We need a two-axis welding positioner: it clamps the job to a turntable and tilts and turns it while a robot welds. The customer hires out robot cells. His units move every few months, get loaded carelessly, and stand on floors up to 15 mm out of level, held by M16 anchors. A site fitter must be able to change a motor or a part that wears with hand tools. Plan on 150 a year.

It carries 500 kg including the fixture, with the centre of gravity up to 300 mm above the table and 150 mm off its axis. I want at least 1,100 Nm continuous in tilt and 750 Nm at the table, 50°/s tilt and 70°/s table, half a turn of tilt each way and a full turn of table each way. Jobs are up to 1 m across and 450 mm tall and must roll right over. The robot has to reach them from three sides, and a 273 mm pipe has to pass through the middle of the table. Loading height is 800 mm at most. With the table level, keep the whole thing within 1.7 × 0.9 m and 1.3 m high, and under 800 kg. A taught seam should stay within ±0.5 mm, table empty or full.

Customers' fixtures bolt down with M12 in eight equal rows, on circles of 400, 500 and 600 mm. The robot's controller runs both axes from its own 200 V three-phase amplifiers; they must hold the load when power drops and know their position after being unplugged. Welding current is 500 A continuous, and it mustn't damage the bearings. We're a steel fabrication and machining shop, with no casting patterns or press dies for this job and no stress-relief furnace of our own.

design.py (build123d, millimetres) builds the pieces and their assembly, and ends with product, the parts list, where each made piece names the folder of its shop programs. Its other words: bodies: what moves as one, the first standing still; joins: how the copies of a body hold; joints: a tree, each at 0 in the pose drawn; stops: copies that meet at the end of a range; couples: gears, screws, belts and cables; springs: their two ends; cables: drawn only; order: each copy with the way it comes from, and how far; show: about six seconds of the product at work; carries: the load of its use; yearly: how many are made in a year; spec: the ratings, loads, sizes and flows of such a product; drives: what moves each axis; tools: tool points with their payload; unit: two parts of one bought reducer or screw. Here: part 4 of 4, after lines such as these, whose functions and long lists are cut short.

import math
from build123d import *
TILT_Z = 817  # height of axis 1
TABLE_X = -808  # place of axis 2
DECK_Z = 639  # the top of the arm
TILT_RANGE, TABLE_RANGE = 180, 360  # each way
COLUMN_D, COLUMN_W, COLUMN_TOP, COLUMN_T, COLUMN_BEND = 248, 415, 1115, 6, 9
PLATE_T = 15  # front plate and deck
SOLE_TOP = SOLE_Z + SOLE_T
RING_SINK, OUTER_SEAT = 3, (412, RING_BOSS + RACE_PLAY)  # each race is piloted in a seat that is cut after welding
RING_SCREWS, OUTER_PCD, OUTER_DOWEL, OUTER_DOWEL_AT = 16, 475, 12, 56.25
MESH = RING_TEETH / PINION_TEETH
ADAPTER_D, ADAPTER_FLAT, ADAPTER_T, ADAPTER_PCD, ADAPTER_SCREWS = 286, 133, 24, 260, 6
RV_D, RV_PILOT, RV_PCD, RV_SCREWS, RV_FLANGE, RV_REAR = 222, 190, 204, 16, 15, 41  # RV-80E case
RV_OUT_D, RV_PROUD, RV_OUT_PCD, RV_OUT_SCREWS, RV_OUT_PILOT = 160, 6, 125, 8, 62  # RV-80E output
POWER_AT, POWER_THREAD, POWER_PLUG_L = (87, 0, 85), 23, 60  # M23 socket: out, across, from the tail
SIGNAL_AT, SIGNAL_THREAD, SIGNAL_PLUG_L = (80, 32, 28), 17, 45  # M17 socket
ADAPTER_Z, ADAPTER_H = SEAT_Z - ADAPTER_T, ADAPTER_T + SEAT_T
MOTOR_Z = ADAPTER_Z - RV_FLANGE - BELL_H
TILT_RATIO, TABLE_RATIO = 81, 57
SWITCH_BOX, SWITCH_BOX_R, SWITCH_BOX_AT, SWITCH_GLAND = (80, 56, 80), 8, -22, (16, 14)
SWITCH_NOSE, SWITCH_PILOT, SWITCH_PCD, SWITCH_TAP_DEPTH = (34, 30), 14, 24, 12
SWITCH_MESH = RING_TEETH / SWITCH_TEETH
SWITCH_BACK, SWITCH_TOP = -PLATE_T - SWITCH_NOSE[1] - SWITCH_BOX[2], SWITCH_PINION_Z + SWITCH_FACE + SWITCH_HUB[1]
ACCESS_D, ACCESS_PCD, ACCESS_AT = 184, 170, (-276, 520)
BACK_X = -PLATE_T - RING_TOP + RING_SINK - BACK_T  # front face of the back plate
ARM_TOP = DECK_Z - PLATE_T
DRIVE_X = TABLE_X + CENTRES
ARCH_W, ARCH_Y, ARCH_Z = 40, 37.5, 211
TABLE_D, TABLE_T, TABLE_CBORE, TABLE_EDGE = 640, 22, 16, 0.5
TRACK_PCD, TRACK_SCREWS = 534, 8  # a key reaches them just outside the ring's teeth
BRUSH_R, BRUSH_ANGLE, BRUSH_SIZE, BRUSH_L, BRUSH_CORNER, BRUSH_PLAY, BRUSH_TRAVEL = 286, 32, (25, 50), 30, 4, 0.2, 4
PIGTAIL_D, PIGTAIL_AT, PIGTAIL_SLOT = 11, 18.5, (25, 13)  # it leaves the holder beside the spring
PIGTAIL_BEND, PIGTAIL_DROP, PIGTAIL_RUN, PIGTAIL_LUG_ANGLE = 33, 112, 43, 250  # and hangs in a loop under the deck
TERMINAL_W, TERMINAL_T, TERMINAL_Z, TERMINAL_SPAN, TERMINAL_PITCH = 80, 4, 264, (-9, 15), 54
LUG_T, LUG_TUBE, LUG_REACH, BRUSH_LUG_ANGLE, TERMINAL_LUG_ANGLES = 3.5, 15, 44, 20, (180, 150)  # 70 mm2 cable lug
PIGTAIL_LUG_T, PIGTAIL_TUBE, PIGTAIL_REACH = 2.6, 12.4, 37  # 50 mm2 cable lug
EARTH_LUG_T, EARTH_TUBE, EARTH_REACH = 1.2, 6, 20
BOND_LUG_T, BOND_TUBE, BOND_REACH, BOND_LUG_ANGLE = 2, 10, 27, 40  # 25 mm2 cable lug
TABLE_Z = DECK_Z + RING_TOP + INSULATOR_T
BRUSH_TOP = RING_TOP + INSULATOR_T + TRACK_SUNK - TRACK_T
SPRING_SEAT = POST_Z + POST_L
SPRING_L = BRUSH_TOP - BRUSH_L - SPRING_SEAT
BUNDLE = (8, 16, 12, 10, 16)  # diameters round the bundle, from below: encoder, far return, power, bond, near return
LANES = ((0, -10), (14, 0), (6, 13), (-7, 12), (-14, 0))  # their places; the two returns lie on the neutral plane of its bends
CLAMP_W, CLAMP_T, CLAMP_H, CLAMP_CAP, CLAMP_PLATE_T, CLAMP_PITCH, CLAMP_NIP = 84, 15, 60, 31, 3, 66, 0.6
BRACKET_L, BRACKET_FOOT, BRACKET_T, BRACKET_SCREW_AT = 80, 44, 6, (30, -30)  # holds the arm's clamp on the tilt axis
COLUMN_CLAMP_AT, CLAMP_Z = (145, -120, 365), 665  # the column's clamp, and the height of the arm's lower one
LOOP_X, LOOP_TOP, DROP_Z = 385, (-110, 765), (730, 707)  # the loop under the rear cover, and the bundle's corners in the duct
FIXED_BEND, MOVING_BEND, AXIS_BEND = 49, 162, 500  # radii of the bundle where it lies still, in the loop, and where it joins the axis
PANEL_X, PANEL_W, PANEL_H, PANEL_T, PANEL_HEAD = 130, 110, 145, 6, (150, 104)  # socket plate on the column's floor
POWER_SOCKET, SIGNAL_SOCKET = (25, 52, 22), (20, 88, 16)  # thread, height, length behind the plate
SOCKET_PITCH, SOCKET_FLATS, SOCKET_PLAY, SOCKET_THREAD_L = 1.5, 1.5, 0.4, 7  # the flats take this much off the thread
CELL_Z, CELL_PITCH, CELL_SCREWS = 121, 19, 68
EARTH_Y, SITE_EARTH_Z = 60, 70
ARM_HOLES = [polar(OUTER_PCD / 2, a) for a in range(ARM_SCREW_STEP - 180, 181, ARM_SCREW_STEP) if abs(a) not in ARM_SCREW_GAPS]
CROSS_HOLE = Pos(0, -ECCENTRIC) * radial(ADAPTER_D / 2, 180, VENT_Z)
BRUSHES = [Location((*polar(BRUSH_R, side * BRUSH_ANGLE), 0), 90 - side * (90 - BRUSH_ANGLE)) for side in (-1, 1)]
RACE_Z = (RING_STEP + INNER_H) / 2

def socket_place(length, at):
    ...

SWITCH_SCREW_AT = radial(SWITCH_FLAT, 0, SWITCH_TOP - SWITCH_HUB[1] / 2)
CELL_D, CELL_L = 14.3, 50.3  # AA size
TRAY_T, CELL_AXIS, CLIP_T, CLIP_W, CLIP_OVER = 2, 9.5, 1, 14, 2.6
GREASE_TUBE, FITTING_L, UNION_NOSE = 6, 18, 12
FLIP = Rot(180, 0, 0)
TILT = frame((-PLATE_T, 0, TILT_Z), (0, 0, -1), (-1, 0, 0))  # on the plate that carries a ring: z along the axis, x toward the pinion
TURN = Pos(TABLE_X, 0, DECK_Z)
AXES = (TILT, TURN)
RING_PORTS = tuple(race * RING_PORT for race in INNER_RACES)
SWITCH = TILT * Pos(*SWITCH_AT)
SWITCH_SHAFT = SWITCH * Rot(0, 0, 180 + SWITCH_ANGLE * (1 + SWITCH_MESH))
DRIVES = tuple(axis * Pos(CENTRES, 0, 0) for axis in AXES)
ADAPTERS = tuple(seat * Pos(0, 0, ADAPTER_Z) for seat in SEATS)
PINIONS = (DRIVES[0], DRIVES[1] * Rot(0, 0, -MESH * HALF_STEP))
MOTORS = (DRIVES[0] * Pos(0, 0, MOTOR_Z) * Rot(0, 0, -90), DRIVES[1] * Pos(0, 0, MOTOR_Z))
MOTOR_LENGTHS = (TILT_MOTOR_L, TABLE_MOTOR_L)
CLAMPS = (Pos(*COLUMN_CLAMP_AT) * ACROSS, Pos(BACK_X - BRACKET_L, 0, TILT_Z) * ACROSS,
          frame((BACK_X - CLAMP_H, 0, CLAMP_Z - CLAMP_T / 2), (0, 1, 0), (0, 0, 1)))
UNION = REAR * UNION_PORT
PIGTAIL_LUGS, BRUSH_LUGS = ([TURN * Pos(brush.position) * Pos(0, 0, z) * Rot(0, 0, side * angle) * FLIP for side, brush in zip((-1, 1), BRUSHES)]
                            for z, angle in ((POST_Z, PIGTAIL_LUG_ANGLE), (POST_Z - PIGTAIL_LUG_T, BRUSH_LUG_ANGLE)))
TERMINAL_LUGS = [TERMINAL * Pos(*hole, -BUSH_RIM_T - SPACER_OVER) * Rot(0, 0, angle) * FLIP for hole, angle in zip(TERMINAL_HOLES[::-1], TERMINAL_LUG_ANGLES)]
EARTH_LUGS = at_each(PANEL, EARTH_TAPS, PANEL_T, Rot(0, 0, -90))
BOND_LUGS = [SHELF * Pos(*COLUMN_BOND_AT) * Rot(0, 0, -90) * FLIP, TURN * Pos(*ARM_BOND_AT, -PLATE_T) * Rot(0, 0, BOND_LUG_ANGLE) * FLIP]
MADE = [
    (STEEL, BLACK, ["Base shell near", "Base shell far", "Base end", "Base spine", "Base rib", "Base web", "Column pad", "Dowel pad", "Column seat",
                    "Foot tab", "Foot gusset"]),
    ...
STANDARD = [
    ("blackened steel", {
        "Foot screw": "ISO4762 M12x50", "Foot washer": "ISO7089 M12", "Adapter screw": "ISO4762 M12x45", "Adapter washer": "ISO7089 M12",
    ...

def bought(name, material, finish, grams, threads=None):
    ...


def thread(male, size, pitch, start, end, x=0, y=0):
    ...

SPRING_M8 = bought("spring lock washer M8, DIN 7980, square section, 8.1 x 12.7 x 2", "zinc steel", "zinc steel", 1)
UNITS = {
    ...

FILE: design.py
    "Spring washer": bought("spring lock washer M12, DIN 7980, square section, 12.2 x 18 x 2.5", "steel", "blackened steel", 2.3),
    "Lug spring washer": SPRING_M8,
    "Bond spring washer": SPRING_M8,
    "Earth spring washer": bought("spring lock washer M6, DIN 7980, square section, 6.1 x 9.9 x 1.6", "zinc steel", "zinc steel", 0.5),
    "Power plug": bought("M23 power cable plug, 6 pins, keyed, 630 V 30 A", "zinc", "nickel", 110, [thread(False, POWER_THREAD, 1, 0, 10)]),
    "Encoder plug": bought("M17 signal cable plug, 6 pins, keyed, 60 V 3 A", "zinc", "nickel", 50, [thread(False, SIGNAL_THREAD, 1, 0, 10)]),
    "Power socket": bought("M23 power panel connector, 6 pins, keyed, 630 V 30 A, M25x1.5", "zinc", "nickel", 80,
                           [thread(True, POWER_SOCKET[0], SOCKET_PITCH, -PANEL_T, SOCKET_THREAD_L)]),
    "Encoder socket": bought("M17 signal panel connector, 12 pins, keyed, 60 V 3 A, M20x1.5", "zinc", "nickel", 40,
                             [thread(True, SIGNAL_SOCKET[0], SOCKET_PITCH, -PANEL_T, SOCKET_THREAD_L)]),
    "Power socket nut": bought("thin panel nut M25x1.5, hexagon 30, 3.5 thick, brass", "brass", "nickel", 9.5,
                               [thread(False, POWER_SOCKET[0], SOCKET_PITCH, 0, 3.5)]),
    "Encoder socket nut": bought("thin panel nut M20x1.5, hexagon 24, 3 thick, brass", "brass", "nickel", 5.3,
                                 [thread(False, SIGNAL_SOCKET[0], SOCKET_PITCH, 0, 3)]),
    "Cell holder": bought("encoder battery holder for 2 AA cells, each with its own plug, blocking diode and 100 ohm resistor", "PP",
                          "black plastic", 14),
    "Encoder cell": bought("lithium primary cell ER14505, 3.6 V", "steel", "#6b3fa0 plastic", 18),
    "Cable lug": bought("tubular cable lug 70 mm2, M8, narrow palm 18 wide", "copper, tinned", "tin", 27),
    "Pigtail lug": bought("bare ring terminal 50 mm2, M8", "copper, tinned", "tin", 17),
    "Bond lug": bought("tubular earth lug 25 mm2, M8, palm 16 wide", "copper, tinned", "tin", 7.5),
    "Earth lug": bought("tubular earth lug 2.5 mm2, M6", "copper, tinned", "tin", 2),
}


def copies(name, count, group=0):
    """The names of count copies; group 1 is the second set of that many."""
    return [f"{name}-{group * count + k + 1}" for k in range(count)]


def one_of(group, *names):
    return [f"{name}-{group + 1}" for name in names]


AXIS_NAMES, BRUSH_NAMES, GEAR_RACES = ("Tilt", "Table"), ("near brush", "far brush"), ("Tilt gear race-1", "Gear race-1")
TABLE_FIXINGS = [copies(name, RING_SCREWS, k) for name, k in (("Screw sleeve", 0), ("Insulating washer", 0), ("Table washer", 0), ("Cone washer", 0),
                                                              ("Cone washer", 1), ("Table screw", 0))]
ARM_FIXINGS, SERVICE_CAP = [copies(name, len(ARM_HOLES)) for name in ("Arm washer", "Arm screw")], f"Screw cap-{RING_SCREWS + 1}"
LUG_FIXINGS, BOND_FIXINGS = ("Lug washer", "Lug spring washer", "Lug screw"), ("Bond washer", "Bond spring washer", "Bond screw")
CLAMP_PARTS = ("Clamp block", "Cable star", "Clamp cap", "Clamp plate")
WIPERS = (*copies("Outer wiper", 4), *copies("Inner wiper", 2))

# Band, tail, lid, narrow tabs and wide tabs of the two tilt halves, far and near, and of the table's two, near and far
GUARDS = [*[(f"Half band-{k + 1}", tail, f"Half lid-{k + 1}", copies("Narrow tab", 2, k), copies("Wide tab", 2, k))
            for k, tail in enumerate(("Ported half tail-1", "Half tail-1"))],
          *[(f"Guard band-{k + 1}", tail, f"Guard lid-{k + 1}", copies("Narrow tab", 2, k + 2), copies("Wide tab", 2, k + 2))
            for k, tail in enumerate(("Guard tail-1", "Ported guard tail-1"))]]
TABLE_GUARD = [*[copy for band, tail, lid, narrow, wide in GUARDS[2:] for copy in (band, tail, lid, *narrow, *wide)],
               "Hole plug-2", *copies("Guard screw", 8, 1), *copies("Track shield", 2), *WIPERS]


def fixed_side(k):
    """What stays of ring and drive on the link before axis k."""
    axis = AXIS_NAMES[k]
    return [*one_of(k, "Inner race", "Race nipple", "Race dowel", "Drive seat", "Adapter plate", "Cross hole plug", "Output seal", "Motor flange",
                    "Shaft seal", "Reducer nipple", "Sealing ring", "Grease plug", "Motor O-ring", "Power plug", "Encoder plug"),
            f"Race seal-{2 * k + 1}", f"{axis} reducer case-1", f"{axis} servo-1", *copies("Race screw", RING_SCREWS, k), *copies("Case O-ring", 2, k),
            *copies("Adapter washer", ADAPTER_SCREWS, k), *copies("Adapter screw", ADAPTER_SCREWS, k), *copies("Reducer screw", RV_SCREWS, k),
            *copies("Motor screw", 4, k)]


def pinion_body(k):
    return [f"{AXIS_NAMES[k]} reducer output-1", *one_of(k, "Output O-ring", "Rim O-ring", "Stub shaft", "Pinion", "End washer", "End screw"),
            *copies("Pinion key", 2, k), *copies("Stub screw", RV_OUT_SCREWS, k)]


def rotor_body(k):
    return [f"{AXIS_NAMES[k]} servo shaft-1", f"{AXIS_NAMES[k]} input gear-1", *one_of(k, "Motor key", "Input gear screw")]


ARM_BODY = ["Back plate-1", GEAR_RACES[0], "Race seal-2", "Deck-1", *copies("Arm side", 2), *copies("Arm gusset", 2), "Arm wall-1", "Nose bar-1",
            "Arm floor-1", "Arm dowel-1", *sum(ARM_FIXINGS, []), SERVICE_CAP, *copies("Access cover", 2), *copies("Access screw", 8),
            "Lower frame-1", "Lower hood-1", *copies("Lower hood screw", 6), *fixed_side(1), *TABLE_GUARD, *copies("Holder screw", 4),
            *[copy for name in ("Brush holder", "Holder gasket", "Brush terminal", "Brush spring", "Pigtail lug", "Cable lug", *LUG_FIXINGS)
              for copy in copies(name, 2)],
            *one_of(1, "Bond lug", *BOND_FIXINGS), "Cable sleeve-1", *copies("Sleeve screw", 4), "Clamp bracket-1", *copies("Bracket screw", 2),
            *[copy for k in (1, 2) for copy in (*one_of(k, *CLAMP_PARTS), *copies("Clamp screw", 2, k))], "Cable duct-1", *copies("Duct screw", 4)]
TABLE_BODY = ["Table-1", GEAR_RACES[1], "Race seal-4", "Insulating ring-1", "Bore liner-1", *sum(TABLE_FIXINGS, []), *copies("Screw cap", RING_SCREWS),
              *copies("Insulating dowel", 2), *copies("Contact track", 2), *copies("Track screw", TRACK_SCREWS)]

# MIG on the frames, with fillets of 4 on the base's shell, 6 on the column and 8 on the arm; TIG on the sheet covers.
# At the arm's root, deck and gussets have a K weld and sides and floor a single bevel, all welded through to the back plate under their fillets.
# The gussets are welded through to the deck too, and their toes are ground. Bevels and the welds at the hoods' corners are undrawn
SHELLS = ("Base shell near-1", "Base shell far-1")
WELDS = [
    *[(shell, other) for shell in SHELLS for other in ("Base spine-1", *copies("Base rib", 3), *copies("Base end", 2))],
    *[(SHELLS[k // 3], f"{name}-{k + 1}") for name in ("Foot tab", "Foot gusset") for k in range(6)],
    *[(shell, other) for k, shell in enumerate(SHELLS) for other in (*copies("Column pad", 2, k), *one_of(k, "Dowel pad", "Column seat"))],
    *zip(copies("Foot tab", 6), copies("Foot gusset", 6)),
    *[(web, other) for web, shell in zip(copies("Base web", 2), SHELLS) for other in (shell, "Base rib-2", "Base rib-3")],
    *[("Front plate-1", other) for other in ("Drive seat-1", "Column shell-1", "Column cap-1", "Foot plate-1", *copies("Column web", 2),
                                             *copies("Column rib", 4))],
    *[("Column shell-1", other) for other in ("Foot plate-1", "Column cap-1", "Clamp shelf-1", *copies("Column web", 2), *copies("Column rib", 4))],
    ("Foot plate-1", "Socket plate-1"),
    *[(side, other) for side in copies("Arm side", 2) for other in ("Deck-1", "Back plate-1", "Arm wall-1", "Nose bar-1", "Arm floor-1")],
    *[(gusset, other) for gusset in copies("Arm gusset", 2) for other in ("Deck-1", "Back plate-1", "Arm floor-1")],
    *[("Deck-1", other) for other in ("Drive seat-2", "Back plate-1", "Arm wall-1", "Nose bar-1")],
    ("Arm floor-1", "Back plate-1"), ("Arm floor-1", "Arm wall-1"), ("Rear frame-1", "Rear hood-1"), ("Lower frame-1", "Lower hood-1"),
    *[pair for band, tail, lid, narrow, wide in GUARDS
      for pair in ((lid, band), (lid, tail), (band, tail), *[(band, tab) for tab in narrow], *[(tail, tab) for tab in wide])],
]
PRESSED = [
    *[one_of(k, *pair) for k in (0, 1) for pair in (("Shaft seal", "Motor flange"), ("Output seal", "Adapter plate"))],
    *[(cap, "Table-1") for cap in copies("Screw cap", RING_SCREWS)], (SERVICE_CAP, "Back plate-1"),
    *[(dowel, other) for dowel in copies("Insulating dowel", 2) for other in ("Table-1", GEAR_RACES[1])],
    # A dowel is tapped in, m6 in H7, which is less than a press, and set with retaining compound
    *[one_of(k, "Foot dowel", "Dowel pad") for k in (0, 1)], *zip(copies("Race dowel", 2), ("Front plate-1", "Deck-1")), ("Arm dowel-1", "Back plate-1"),
]
SNAPPED = [*[(cell, "Cell holder-1") for cell in copies("Encoder cell", 2)], *zip(copies("Hole plug", 2), ("Ported half tail-1", "Ported guard tail-1"))]
CLAMPED = list(zip(copies("Cable star", len(CLAMPS)), copies("Clamp block", len(CLAMPS))))
GLUED = [*[(f"Track shield-{k + 1}", other) for k in (0, 1) for other in (*one_of(k, "Guard lid", "Inner wiper"), *copies("Outer wiper", 2, k))],
         *zip(copies("Holder gasket", 2), copies("Brush holder", 2)),
         ("Bore liner-1", "Table-1")]

UP, DOWN, FRONT, BEHIND, NEAR, FAR = [0, 0, 1], [0, 0, -1], [-1, 0, 0], [1, 0, 0], [0, -1, 0], [0, 1, 0]


def put(names, way=None, travel=0):
    return {"put": [names] if isinstance(names, str) else list(names), **({"from": way, "travel": travel} if way else {})}


def steer(names, *moves):
    """A way in with corners; the moves run from the piece's place outward."""
    return {**put(names), "path": [list(move) for move in moves]}


def group(name, *steps):
    return {"group": name, "steps": list(steps)}


def way_of(place, direction=(0, 0, 1)):
    return [round(v, 4) for v in (place * Pos(*direction)).position - place.position]


def drive_steps(k):
    """The drive of axis k, built on the bench."""
    axis, out, back = AXIS_NAMES[k], way_of(AXES[k]), way_of(AXES[k] * FLIP)
    own = lambda name: f"{name}-{k + 1}"
    return group(
        f"{axis} drive",
        put(own("Adapter plate")), put(own("Output seal"), out, 30), put(own("Cross hole plug"), way_of(ADAPTERS[k] * CROSS_HOLE), 20),
        put(own("Sealing ring"), back, 10), put(own("Grease plug"), back, 20),
        group(f"{axis} reducer", put([f"{axis} reducer case-1", f"{axis} reducer output-1"]),
              *[put(ring, way, 50) for ring, way in zip(copies("Case O-ring", 2, k), (out, back))], put(one_of(k, "Output O-ring", "Rim O-ring"), out, 20)),
        put(f"@{axis} reducer", back, 60),
        group(f"{axis} flange", put(own("Motor flange")), put(own("Shaft seal"), back, 30), put(own("Reducer nipple"), back, 20)),
        put(f"@{axis} flange", back, 60), put(copies("Reducer screw", RV_SCREWS, k), back, 110),
        group(f"{axis} motor", put([f"{axis} servo-1", f"{axis} servo shaft-1"]), put(own("Motor O-ring"), out, 70),
              put(own("Motor key"), way_of(MOTORS[k], (1, 0, 0)), 20), put(f"{axis} input gear-1", out, 60), put(own("Input gear screw"), out, 70)),
        put(f"@{axis} motor", back, 120), put(copies("Motor screw", 4, k), back, 30),
        put(own("Stub shaft"), out, 40), put(copies("Stub screw", RV_OUT_SCREWS, k), out, 40),
        *[put(key, way_of(PINIONS[k], (side, 0, 0)), 20) for key, side in zip(copies("Pinion key", 2, k), (1, -1))],
        put(own("Pinion"), out, 70), put(own("End washer"), out, 20), put(own("End screw"), out, 40))


def ring_of(k):
    return [f"Inner race-{k + 1}", GEAR_RACES[k], *copies("Race seal", 2, k)]


def mesh_steps(k):
    """The ring is still bare. With its screws snug the drive is turned until a feeler finds 0.2 to 0.25 of backlash at the ring's marked high spot.

    That is checked over the axis's whole range; then the drive is bolted and plugged in.
    """
    back = way_of(AXES[k] * FLIP)
    return [put(copies("Adapter washer", ADAPTER_SCREWS, k), back, 260), put(copies("Adapter screw", ADAPTER_SCREWS, k), back, 260),
            *[steer(plug, *[way_of(MOTORS[k], move) for move in ((0, 0, 15), (35, 0, 0), (0, 0, -180))])
              for plug in one_of(k, "Power plug", "Encoder plug")]]


def guard_steps(k, axis, way, travel):
    (band, tail, lid, narrow, wide), back = GUARDS[k], way_of(axis * FLIP)
    return [group(f"guard {k + 1}", put(lid), put(band, back, 20), put(tail, back, 20), put(narrow + wide, back, 10)),
            put(f"@guard {k + 1}", way, travel)]


def brush_steps(k):
    """Holder, terminal, spring and brush go up past the drive as one; the lugs follow."""
    (holder, gasket, post, spring, brush), aside = one_of(k, "Brush holder", "Holder gasket", "Brush terminal", "Brush spring", "Brush"), (30, -30)[k]
    return [group(BRUSH_NAMES[k], put(holder), put(gasket, UP, 10), put(post, UP, 100), put(spring, UP, 70), put(brush, UP, 40)),
            steer(f"@{BRUSH_NAMES[k]}", (0, 0, -145), (5, aside, 0), (0, 0, -170)), put(copies("Holder screw", 2, k), DOWN, 250),
            *[steer(lug, (0, 0, -60), (0, shift, 0), (0, 0, -180)) for lug, shift in zip(one_of(k, "Pigtail lug", "Cable lug"), (0, aside))],
            *[put(part, DOWN, 240) for part in one_of(k, *LUG_FIXINGS)]]


def clamp_steps(k, way, *onward):
    """Each piece comes onto the one before from way, and to there by the moves onward."""
    parts = [*[(part, 35) for part in one_of(k, *CLAMP_PARTS)], (copies("Clamp screw", 2, k), 105)]
    return [steer(names, [travel * v for v in way], *onward) for names, travel in parts]


def arm_screw_steps(names):
    """Those under the deck go in by the near access hole."""
    boxed = {name: TILT_Z - x for name, (x, _) in zip(names, ARM_HOLES) if TILT_Z - x < ARM_TOP}
    return [put([name for name in names if name not in boxed], FRONT, 50),
            *[steer(name, (-165, 0, 0), (0, 0, round(ACCESS_AT[1] - z)), (0, -300, 0)) for name, z in boxed.items()]]


def socket_steps(name, lift):
    return [*[steer(socket, (0, side * 36, 0), (60, 0, 0), (0, -side * 36, lift), (100, 0, 0)) for side, socket in zip((-1, 1), copies(name, 2))],
            put(copies(f"{name} nut", 2), BEHIND, 130)]


# Base, column and arm are welded, stress-relieved at 600 C, machined and painted; their routes have no step for the furnace
# Each harness comes with its socket, plug and lugs, and is led through deck and sleeves before the clamps are shut. The order has no step for it
# A servo is changed with only its hood off; for the tilt reducer the column's clamp comes off too, and the loop is swung aside.
ORDER = [
    put("Base spine-1"), put(copies("Base rib", 3), DOWN, 70),
    *[step for k, way in enumerate((NEAR, FAR))
      for step in (group(f"half {k + 1}", put(SHELLS[k]), put([*copies("Column pad", 2, k), f"Dowel pad-{k + 1}"], DOWN, 30),
                         put(f"Column seat-{k + 1}", UP, 10)), put(f"@half {k + 1}", way, 300))],
    put(copies("Base web", 2), DOWN, 130), put("Base end-1", FRONT, 20), put("Base end-2", BEHIND, 20),
    put(copies("Foot tab", 3), NEAR, 60), put(copies("Foot tab", 3, 1), FAR, 60), put(copies("Foot gusset", 6), UP, 130),
    put(copies("Levelling screw", 6), UP, 30), put(copies("Lock nut", 6), UP, 60), put(copies("Foot dowel", 2), UP, 40),
    group("column", put("Column shell-1"), put("Column web-1", DOWN, 520), put("Column web-2", UP, 140), put("Clamp shelf-1", DOWN, 150),
          group("front", put("Front plate-1"), put("Drive seat-1", BEHIND, 30)), put("@front", FRONT, 40),
          put(copies("Column rib", 2), NEAR, 80), put(copies("Column rib", 2, 1), FAR, 80),
          group("sole", put("Foot plate-1"), put("Socket plate-1", UP, 20)), put("@sole", DOWN, 160), put("Column cap-1", UP, 30)),
    put("@column", UP, 100), put(copies("Closing screw", 2), UP, 30),
    put(copies("Foot washer", 10), UP, 10), put(copies("Spring washer", 10), UP, 10), put(copies("Foot screw", 10), UP, 65),
    *socket_steps("Power socket", 20), *socket_steps("Encoder socket", 0),
    steer("Cell holder-1", (50, 0, 0), (0, 0, -25), (100, 0, 0)), put(copies("Cell holder screw", 2), BEHIND, 140),
    steer(copies("Encoder cell", 2), (50, 0, 0), (0, 0, -25), (100, 0, 0)),
    steer(copies("Earth lug", 2), (50, 0, 0), (0, 0, -25), (100, 0, 0)), put(copies("Earth spring washer", 2), BEHIND, 130),
    put(copies("Earth screw", 2), BEHIND, 140), *[put(part, BEHIND, 140) for part in one_of(2, *BOND_FIXINGS)],
    put("Race dowel-1", FRONT, 40), put("Grease union-1", FAR, 30), put("Race nipple-1", FAR, 15),
    group("tilt ring", put(ring_of(0)), put("Tube fitting-1", way_of(RING_PORTS[0]), 25)),
    put("@tilt ring", FRONT, 30), put(copies("Race screw", RING_SCREWS), FRONT, 70),
    steer(["Limit switch-1", "Limit switch shaft-1"], (90, 0, 0), (0, -60, -30), (230, 0, 0)), put(copies("Switch screw", 2), FRONT, 70),
    put("Switch pinion-1", FRONT, 50), put("Pinion set screw-1", way_of(SWITCH_SHAFT * SWITCH_SCREW_AT), 15),
    drive_steps(0), put("@Tilt drive", BEHIND, 340), *mesh_steps(0),
    *guard_steps(0, TILT, FAR, 300), *guard_steps(1, TILT, NEAR, 300), put(copies("Guard screw", 8), FRONT, 20), put("Hole plug-1", FAR, 20),
    drive_steps(1), group("lower cover", put("Lower hood-1"), put("Lower frame-1", UP, 10)),
    group("arm", put("Deck-1"), put("Drive seat-2", DOWN, 30), put(copies("Arm gusset", 2), BEHIND, 120), put("Back plate-1", BEHIND, 30),
          put("Arm side-1", NEAR, 30), put("Arm side-2", FAR, 30), put(["Arm wall-1", "Nose bar-1"], DOWN, 230), put("Arm floor-1", DOWN, 50),
          put("Arm dowel-1", BEHIND, 30), put("Race dowel-2", UP, 40), put(ring_of(1), UP, 80), put(copies("Race screw", RING_SCREWS, 1), UP, 70),
          put("Race nipple-2", way_of(RING_PORTS[1]), 25), put("@Table drive", DOWN, 320), *mesh_steps(1), *brush_steps(0), *brush_steps(1),
          steer("Bond lug-2", (0, 0, -60), (-20, 0, 0), (0, 0, -180)), *[put(part, DOWN, 250) for part in one_of(1, *BOND_FIXINGS)],
          put("@lower cover", DOWN, 150), put(copies("Lower hood screw", 6), DOWN, 20)),
    put("@arm", FRONT, 100), *[step for names in ARM_FIXINGS for step in arm_screw_steps(names)], put(SERVICE_CAP, FRONT, 20),
    *[step for k, way in enumerate((FRONT, BEHIND)) for step in (put(f"Cable sleeve-{k + 1}", way, 50), put(copies("Sleeve screw", 4, k), way, 30))],
    *[steer(part, (0, 0, 40), (0, 45, 0), (100, 0, 0)) for part in one_of(0, "Bond lug", *BOND_FIXINGS)], *clamp_steps(0, UP, (0, 12, 0), (150, 0, 0)),
    put("Clamp bracket-1", FRONT, 20), put(copies("Bracket screw", 2), FRONT, 110), *clamp_steps(1, UP, (-60, 0, 0)),
    *clamp_steps(2, FRONT, (0, 0, 50), (-60, 0, 0), (0, 0, 200)),
    *guard_steps(2, TURN, UP, 80), *guard_steps(3, TURN, UP, 80), put(copies("Guard screw", 8, 1), UP, 20), put("Hole plug-2", FAR, 20),
    *[put(f"Track shield-{k + 1}", UP, 20) for k in (0, 1)],
    *[put([*copies("Outer wiper", 2, k), f"Inner wiper-{k + 1}"], UP, 10) for k in (0, 1)],
    steer("Cable duct-1", (0, 0, 70), (-170, 0, 0)), put(copies("Duct screw", 4), FRONT, 20),
    group("table", put("Table-1"), put("Insulating ring-1", DOWN, 10), put("Bore liner-1", DOWN, 10), put(copies("Contact track", 2), DOWN, 10),
          put(copies("Track screw", TRACK_SCREWS), DOWN, 20)),
    put("@table", UP, 40), *[put(names, UP, 50) for names in TABLE_FIXINGS], put(copies("Insulating dowel", 2), UP, 50),
    put(copies("Screw cap", RING_SCREWS), UP, 20),
    group("entry", put("Entry plate-1"), put(copies("Terminal bush", 2), FRONT, 15), put("Terminal pad-1", BEHIND, 10),
          put(copies("Terminal spacer", 2), FRONT, 20), put("Return terminal-1", BEHIND, 10), put(copies("Terminal washer", 2), BEHIND, 10),
          put(copies("Terminal screw", 2), BEHIND, 40),
          *[put(copies(name, 2, 1), FRONT, 25) for name in ("Cable lug", "Lug washer", "Lug spring washer")],
          put(copies("Terminal nut", 2), FRONT, 20)),
    steer("@entry", (35, 0, 0), (0, 0, 15), (100, 0, 0)), put(copies("Entry screw", 4), BEHIND, 20),
    group("rear cover", put("Rear hood-1"), put("Rear frame-1", FRONT, 10)), put("@rear cover", BEHIND, 180),
    put(copies("Rear hood screw", 4), BEHIND, 20),
    put("Access cover-1", NEAR, 20), put("Access cover-2", FAR, 20), put(copies("Access screw", 4), NEAR, 20),
    put(copies("Access screw", 4, 1), FAR, 20),
]


def cable(diameter, finish, radius, *corners, body=None, end=None):
    """A cable along straight runs and bends; a corner's fourth number is its own radius. What lies ahead of the column moves with the arm."""
    points = [Vector(tuple(p)[:3]) for p in corners]
    ways = [(b - a).normalized() for a, b in zip(points, points[1:])]
    stations = [(points[0], ways[0])]
    for corner, point, before, after in zip(corners[1:], points[1:], ways, ways[1:]):
        setback = (*corner, radius)[3] * math.tan(math.radians(before.get_angle(after)) / 2)
        stations += [(point - before * setback, before), (point + after * setback, after)]
    stations.append((points[-1], ways[-1]))
    through = [[body or ("arm" if p.X < -PLATE_T else "frame"), [round(v, 1) for v in p], [round(v, 3) for v in way]] for p, way in stations]
    through[-1][0] = end or through[-1][0]
    return {"d": diameter, "finish": finish, "through": through}


def mouth(place, *runs):
    return [(place * Pos(0, 0, run)).position for run in runs]


def over_tilt_axis(lane):
    """One cable of the round bundle: from the column's clamp in a loop under the rear cover, along the axis to the arm's clamp, and down to the deck."""
    (across, out), (x, y, z), turn, drop = LANES[lane], COLUMN_CLAMP_AT, BACK_X - BRACKET_L - FIXED_BEND - 1, BACK_X - CLAMP_H
    line = [(x, y, z, 0), (LOOP_X, y, z, MOVING_BEND), (LOOP_X, *LOOP_TOP, MOVING_BEND), (0, 0, TILT_Z, AXIS_BEND), (turn, 0, TILT_Z, FIXED_BEND),
            (turn, 0, DROP_Z[0], FIXED_BEND), (drop, 0, DROP_Z[1], FIXED_BEND), (drop, 0, DECK_Z, 0)]
    normals = [Vector(b[2] - a[2], 0, a[0] - b[0]).normalized() for a, b in zip(line, line[1:])]
    corners = []
    for (*point, radius), before, after in zip(line, [normals[0], *normals], [*normals, normals[-1]]):
        corner = Vector(point) + Vector(0, across, 0) + (before + after) * (out / (1 + before.dot(after)))
        corners.append((*corner, radius - math.copysign(1, before.cross(after).Y) * out) if radius else tuple(corner))
    return corners


def bundled(lane, finish, radius, start, rise_x, low, *end):
    """Rises to the column's clamp at rise_x, and fans out under the deck to the y and z of low, clear of the arm's screws."""
    first, *middle, last = over_tilt_axis(lane)
    return cable(BUNDLE[lane], finish, radius, *start, (rise_x, *first[1:]), *middle, last, (last[0], *low), *end)


def plug_end(k, at, length):
    return mouth(MOTORS[k] * socket_place(MOTOR_LENGTHS[k], at), length + 45, length)


def socket_start(socket, side, x):
    y, z = side * ARCH_Y, SOLE_TOP + socket[1]
    return [(PANEL_X - socket[2], y, z), (x, y, z)]


def on_brush(k, z, beside=0):
    return list((TURN * BRUSHES[k] * Pos(0, beside, z)).position)


def lug_mouth(place, *runs, reach=LUG_REACH, tube=LUG_TUBE):
    return mouth(place * Pos(reach, 0, tube / 2) * Rot(0, 90, 0), *runs)


def pigtail(k):
    lug, bend = lug_mouth(PIGTAIL_LUGS[k], 0, PIGTAIL_RUN, reach=PIGTAIL_REACH, tube=PIGTAIL_TUBE)
    loop = [(bend.X, bend.Y, DECK_Z - PIGTAIL_DROP), on_brush(k, -PIGTAIL_DROP, PIGTAIL_AT)]
    return cable(PIGTAIL_D, "#a8452f rubber", PIGTAIL_BEND, lug, bend, *loop, on_brush(k, BRUSH_TOP - BRUSH_L, PIGTAIL_AT), end=BRUSH_NAMES[k])


POWER_Z, SIGNAL_Z, CELLS_Z = SOLE_TOP + POWER_SOCKET[1], SOLE_TOP + SIGNAL_SOCKET[1], SOLE_TOP + CELL_Z + CELL_PITCH / 2
LEAD_X, TAIL_X, OVER_PANEL = PANEL_X + PANEL_T + EARTH_TUBE / 2, PANEL_X - 12, SOLE_TOP + PANEL_H + 12
POWER_TAIL, SIGNAL_TAIL = POWER_SOCKET[0] / 2 - 3, SIGNAL_SOCKET[0] / 2 - 3
ORANGE, GREEN, EARTH = "#e8731a rubber", "#2f8f46 rubber", "#b5c22e rubber"

CABLES = [
    cable(12, ORANGE, 42, *socket_start(POWER_SOCKET, 1, 60), (60, 140, POWER_Z), (165, 140, POWER_Z), *plug_end(0, POWER_AT, POWER_PLUG_L)),
    cable(8, GREEN, 30, *socket_start(SIGNAL_SOCKET, 1, 78), (78, 116, SIGNAL_Z), (190, 116, SIGNAL_Z), (190, 85, 340),
          *plug_end(0, SIGNAL_AT, SIGNAL_PLUG_L)),
    bundled(0, GREEN, 28, [*socket_start(SIGNAL_SOCKET, -1, 78), (30, -120, 270)], 62, (60, 436),
            (DRIVE_X + SIGNAL_AT[0], SIGNAL_AT[1], 436), plug_end(1, SIGNAL_AT, SIGNAL_PLUG_L)[1]),
    bundled(2, ORANGE, 37, [*socket_start(POWER_SOCKET, -1, 60), (60, -114, POWER_Z)], 105, (40, 458), *plug_end(1, POWER_AT, POWER_PLUG_L)),
    *[bundled(lane, "black rubber", FIXED_BEND, [*lug_mouth(TERMINAL_LUGS[k], 0, run), *corners], 65, (side * 75, 545), (-300, side * 176, 560),
              *lug_mouth(BRUSH_LUGS[k], 40, 0))
      for k, (side, lane, run, *corners) in enumerate(((-1, 4, 63, (65, -134, TERMINAL_Z)), (1, 1, 100, (130, 0, 340), (40, -40, 250))))],
    *[pigtail(k) for k in (0, 1)],
    bundled(3, EARTH, 30, lug_mouth(BOND_LUGS[0], 0, 68, reach=BOND_REACH, tube=BOND_TUBE), 105, (-28, 575),
            *lug_mouth(BOND_LUGS[1], 30, 0, reach=BOND_REACH, tube=BOND_TUBE)),
    cable(6, "dark grey rubber", 18, *mouth(SWITCH * Pos(SWITCH_BOX_AT, 0, SWITCH_BACK - SWITCH_GLAND[1]) * FLIP, 0, 24), (TAIL_X, 155, 300),
          (TAIL_X, 85, 300), (TAIL_X, 85, SIGNAL_Z), (TAIL_X, ARCH_Y + SIGNAL_TAIL, SIGNAL_Z)),
    *[cable(3, "red rubber", 11, (LEAD_X + 2, side * (CELL_L / 2 + TRAY_T), CELLS_Z), (LEAD_X + 2, side * 44, CELLS_Z), (LEAD_X + 2, side * 44, OVER_PANEL),
            (TAIL_X, side * 44, OVER_PANEL), (TAIL_X, side * ARCH_Y, SIGNAL_Z + SIGNAL_TAIL)) for side in (-1, 1)],
    *[cable(3.4, EARTH, 11, *lug_mouth(lug, 0, 30, reach=EARTH_REACH, tube=EARTH_TUBE), (TAIL_X, side * EARTH_Y, POWER_Z),
            (TAIL_X, side * (ARCH_Y + POWER_TAIL), POWER_Z)) for side, lug in zip((-1, 1), EARTH_LUGS)],
    # The tilt ring's grease line
    cable(GREASE_TUBE, "white plastic", 25, *mouth(RING_PORTS[0], FITTING_L, 54.5), *mouth(UNION, -127, -COLUMN_T - UNION_NOSE), body="frame"),
]

product = {
    "name": "Two-axis L-type welding positioner, 500 kg",
    "yearly": 150,
    "pieces": {
        **{name: {"folder": name.lower().replace(" ", "_"), "material": material, "finish": finish} for material, finish, names in MADE
           for name in names},
        **{name: {"bought": size, "finish": finish} for finish, parts in STANDARD for name, size in parts.items()},
        **UNITS,
    },
    "bodies": {"frame": ["Base spine-1"], "arm": ARM_BODY, "table": TABLE_BODY, "tilt pinion": pinion_body(0), "tilt rotor": rotor_body(0),
               "table pinion": pinion_body(1), "table rotor": rotor_body(1),
               "switch gear": ["Limit switch shaft-1", "Switch pinion-1", "Pinion set screw-1"],
               **{brush: one_of(k, "Brush") for k, brush in enumerate(BRUSH_NAMES)}},
    "joins": [[*pair, kind] for kind, pairs in (("weld", WELDS), ("press", PRESSED), ("snap", SNAPPED), ("clamp", CLAMPED), ("glue", GLUED))
              for pair in pairs],
    # Both ranges are the controller's. A brush follows its wear 12 beyond 0, where the track stops a new one
    "joints": [
        {"name": "tilt", "type": "hinge", "on": "frame", "moves": "arm", "at": [RING_SINK - PLATE_T - RACE_Z, 0, TILT_Z], "axis": FRONT,
         "range": [-TILT_RANGE, TILT_RANGE]},
        {"name": "table", "type": "hinge", "on": "arm", "moves": "table", "at": [TABLE_X, 0, DECK_Z - RING_SINK + RACE_Z], "axis": UP,
         "range": [-TABLE_RANGE, TABLE_RANGE]},
        *[{"name": f"{axis} {part}", "type": "hinge", "on": link, "moves": f"{axis} {part}", "at": list((drive * Pos(0, 0, z)).position),
           "axis": way_of(drive)}
          for axis, link, drive in zip(("tilt", "table"), ("frame", "arm"), DRIVES) for part, z in (("pinion", ADAPTER_Z), ("rotor", MOTOR_Z))],
        {"name": "switch gear", "type": "hinge", "on": "frame", "moves": "switch gear", "axis": FRONT,
         "at": list((SWITCH * Pos(0, 0, -PLATE_T - SWITCH_NOSE[1] / 2)).position)},
        *[{"name": brush, "type": "slide", "on": "arm", "moves": brush, "at": on_brush(k, BRUSH_TOP - BRUSH_L / 2), "axis": UP, "range": [-BRUSH_TRAVEL, 0]}
          for k, brush in enumerate(BRUSH_NAMES)],
    ],
    "stops": [{"joint": brush, "at": at, "between": [f"Brush-{k + 1}", other]} for k, brush in enumerate(BRUSH_NAMES)
              for at, other in ((0, f"Contact track-{k + 1}"), (-BRUSH_TRAVEL, f"Brush holder-{k + 1}"))],
    "springs": [{"copy": f"Brush spring-{k + 1}", "from": ["arm", on_brush(k, SPRING_SEAT)], "to": [brush, on_brush(k, SPRING_SEAT + SPRING_L)]}
                for k, brush in enumerate(BRUSH_NAMES)],
    "couples": [
        *[{"follows": f"{axis.lower()} pinion", "drive": axis.lower(), "ratio": -MESH, "between": [f"Pinion-{k + 1}", GEAR_RACES[k]]}
          for k, axis in enumerate(AXIS_NAMES)],
        *[{"follows": f"{axis.lower()} rotor", "drive": f"{axis.lower()} pinion", "ratio": ratio,
           "between": [f"{axis} input gear-1", f"{axis} reducer output-1"], "unit": True}
          for axis, ratio in zip(AXIS_NAMES, (TILT_RATIO, TABLE_RATIO))],
        {"follows": "switch gear", "drive": "tilt", "ratio": -SWITCH_MESH, "between": ["Switch pinion-1", GEAR_RACES[0]]},
    ],
    # Motor torque x reducer x mesh x 0.78: 9.55 N m x 81 x 2.6 in tilt, 7.16 N m x 57 x 2.6 at the table; 2.5 times that at the peak.
    "drives": [
        {"joint": "tilt", "by": ["Tilt servo-1", "Tilt servo shaft-1"], "rated": 1560, "peak": 3900, "speed": 50, "brake": True},
        {"joint": "table", "by": ["Table servo-1", "Table servo shaft-1"], "rated": 820, "peak": 2050, "speed": 70, "brake": True},
    ],
    "tools": [{"on": "Table-1", "at": [TABLE_X, 0, TABLE_Z + TABLE_T], "payload_kg": 500}],
    "carries": [{"on": ["Table-1"], "newtons": 4900}],
    # Breaker, fuses, amplifiers, brake outputs and the two-channel stop, which removes torque and drops both brakes, are in the robot's cabinet.
    # The positioner works inside that robot's fence, whose gate is in the same stop circuit.
    # Rail 200 V three-phase, tilt amplifier, 10 A rated and 25 A peak: far power socket, 4 x 2.5 + 2 x 0.75 mm2 cable, tilt servo.
    # Rail 200 V three-phase, table amplifier, 8 A rated and 20 A peak: near power socket, the same cable over the tilt axis, table servo.
    # Rail 24 V, 0.9 A from each amplifier's brake output: the 0.75 mm2 pair of that axis's power cable, brake.
    # Rail 5 V, 0.2 A from each amplifier's encoder input: encoder socket, three screened pairs, encoder.
    # Rail 3.6 V, 50 uA from one cell an axis: twin lead, encoder socket, third pair, the encoder's turn counter.
    # Protective earth: each power socket's earth pin, 2.5 mm2 wire, and a lug and screw of its own on the socket plate.
    # The site's 25 mm2 earth goes to the M8 screw between the sockets, and a 25 mm2 bond over the tilt axis shunts its bearing.
    # Rail 24 V, two stop channels: four spare pins of the far encoder socket, 4 x 0.5 mm2 lead, the limit switch, which opens at 185 degrees of tilt each way.
    # Welding return, 500 A continuous, insulated from the frame: table, track, two brushes, their pigtails, two 70 mm2 cables, spacers, return terminal.
    # The brushes then carry 21 A/cm2, and press with 51 N new and 37 N worn.
    # The five cables over the tilt axis are torsion cables for robots, rated for 180 degrees a metre each way and for bends of ten diameters.
    # The two returns are rated for 90 C at the conductor.
    # They lie as a round bundle in a braided sleeve, each free for 1.04 m or more: 174 degrees a metre in use, 179 where the switch opens.
    "cables": CABLES,
    "order": ORDER,
    "show": [
        {"move": {"tilt": 45, "table": -30}, "seconds": 1.2},
        {"move": {"table": 110}, "seconds": 2, "steady": True},
        {"move": {"tilt": -90, "table": 300}, "seconds": 3},
        {"move": {"tilt": 0, "table": 360}, "seconds": 2},
    ],
    "spec": {
        "grams": 700000,
        "volts": 200,
        "watts": 3500,
        "mates": [["Table-1", "M12"]],
        "loads": [{"joint": "tilt", "newton_metres": 1100}, {"joint": "table", "newton_metres": 750}],
    },
}
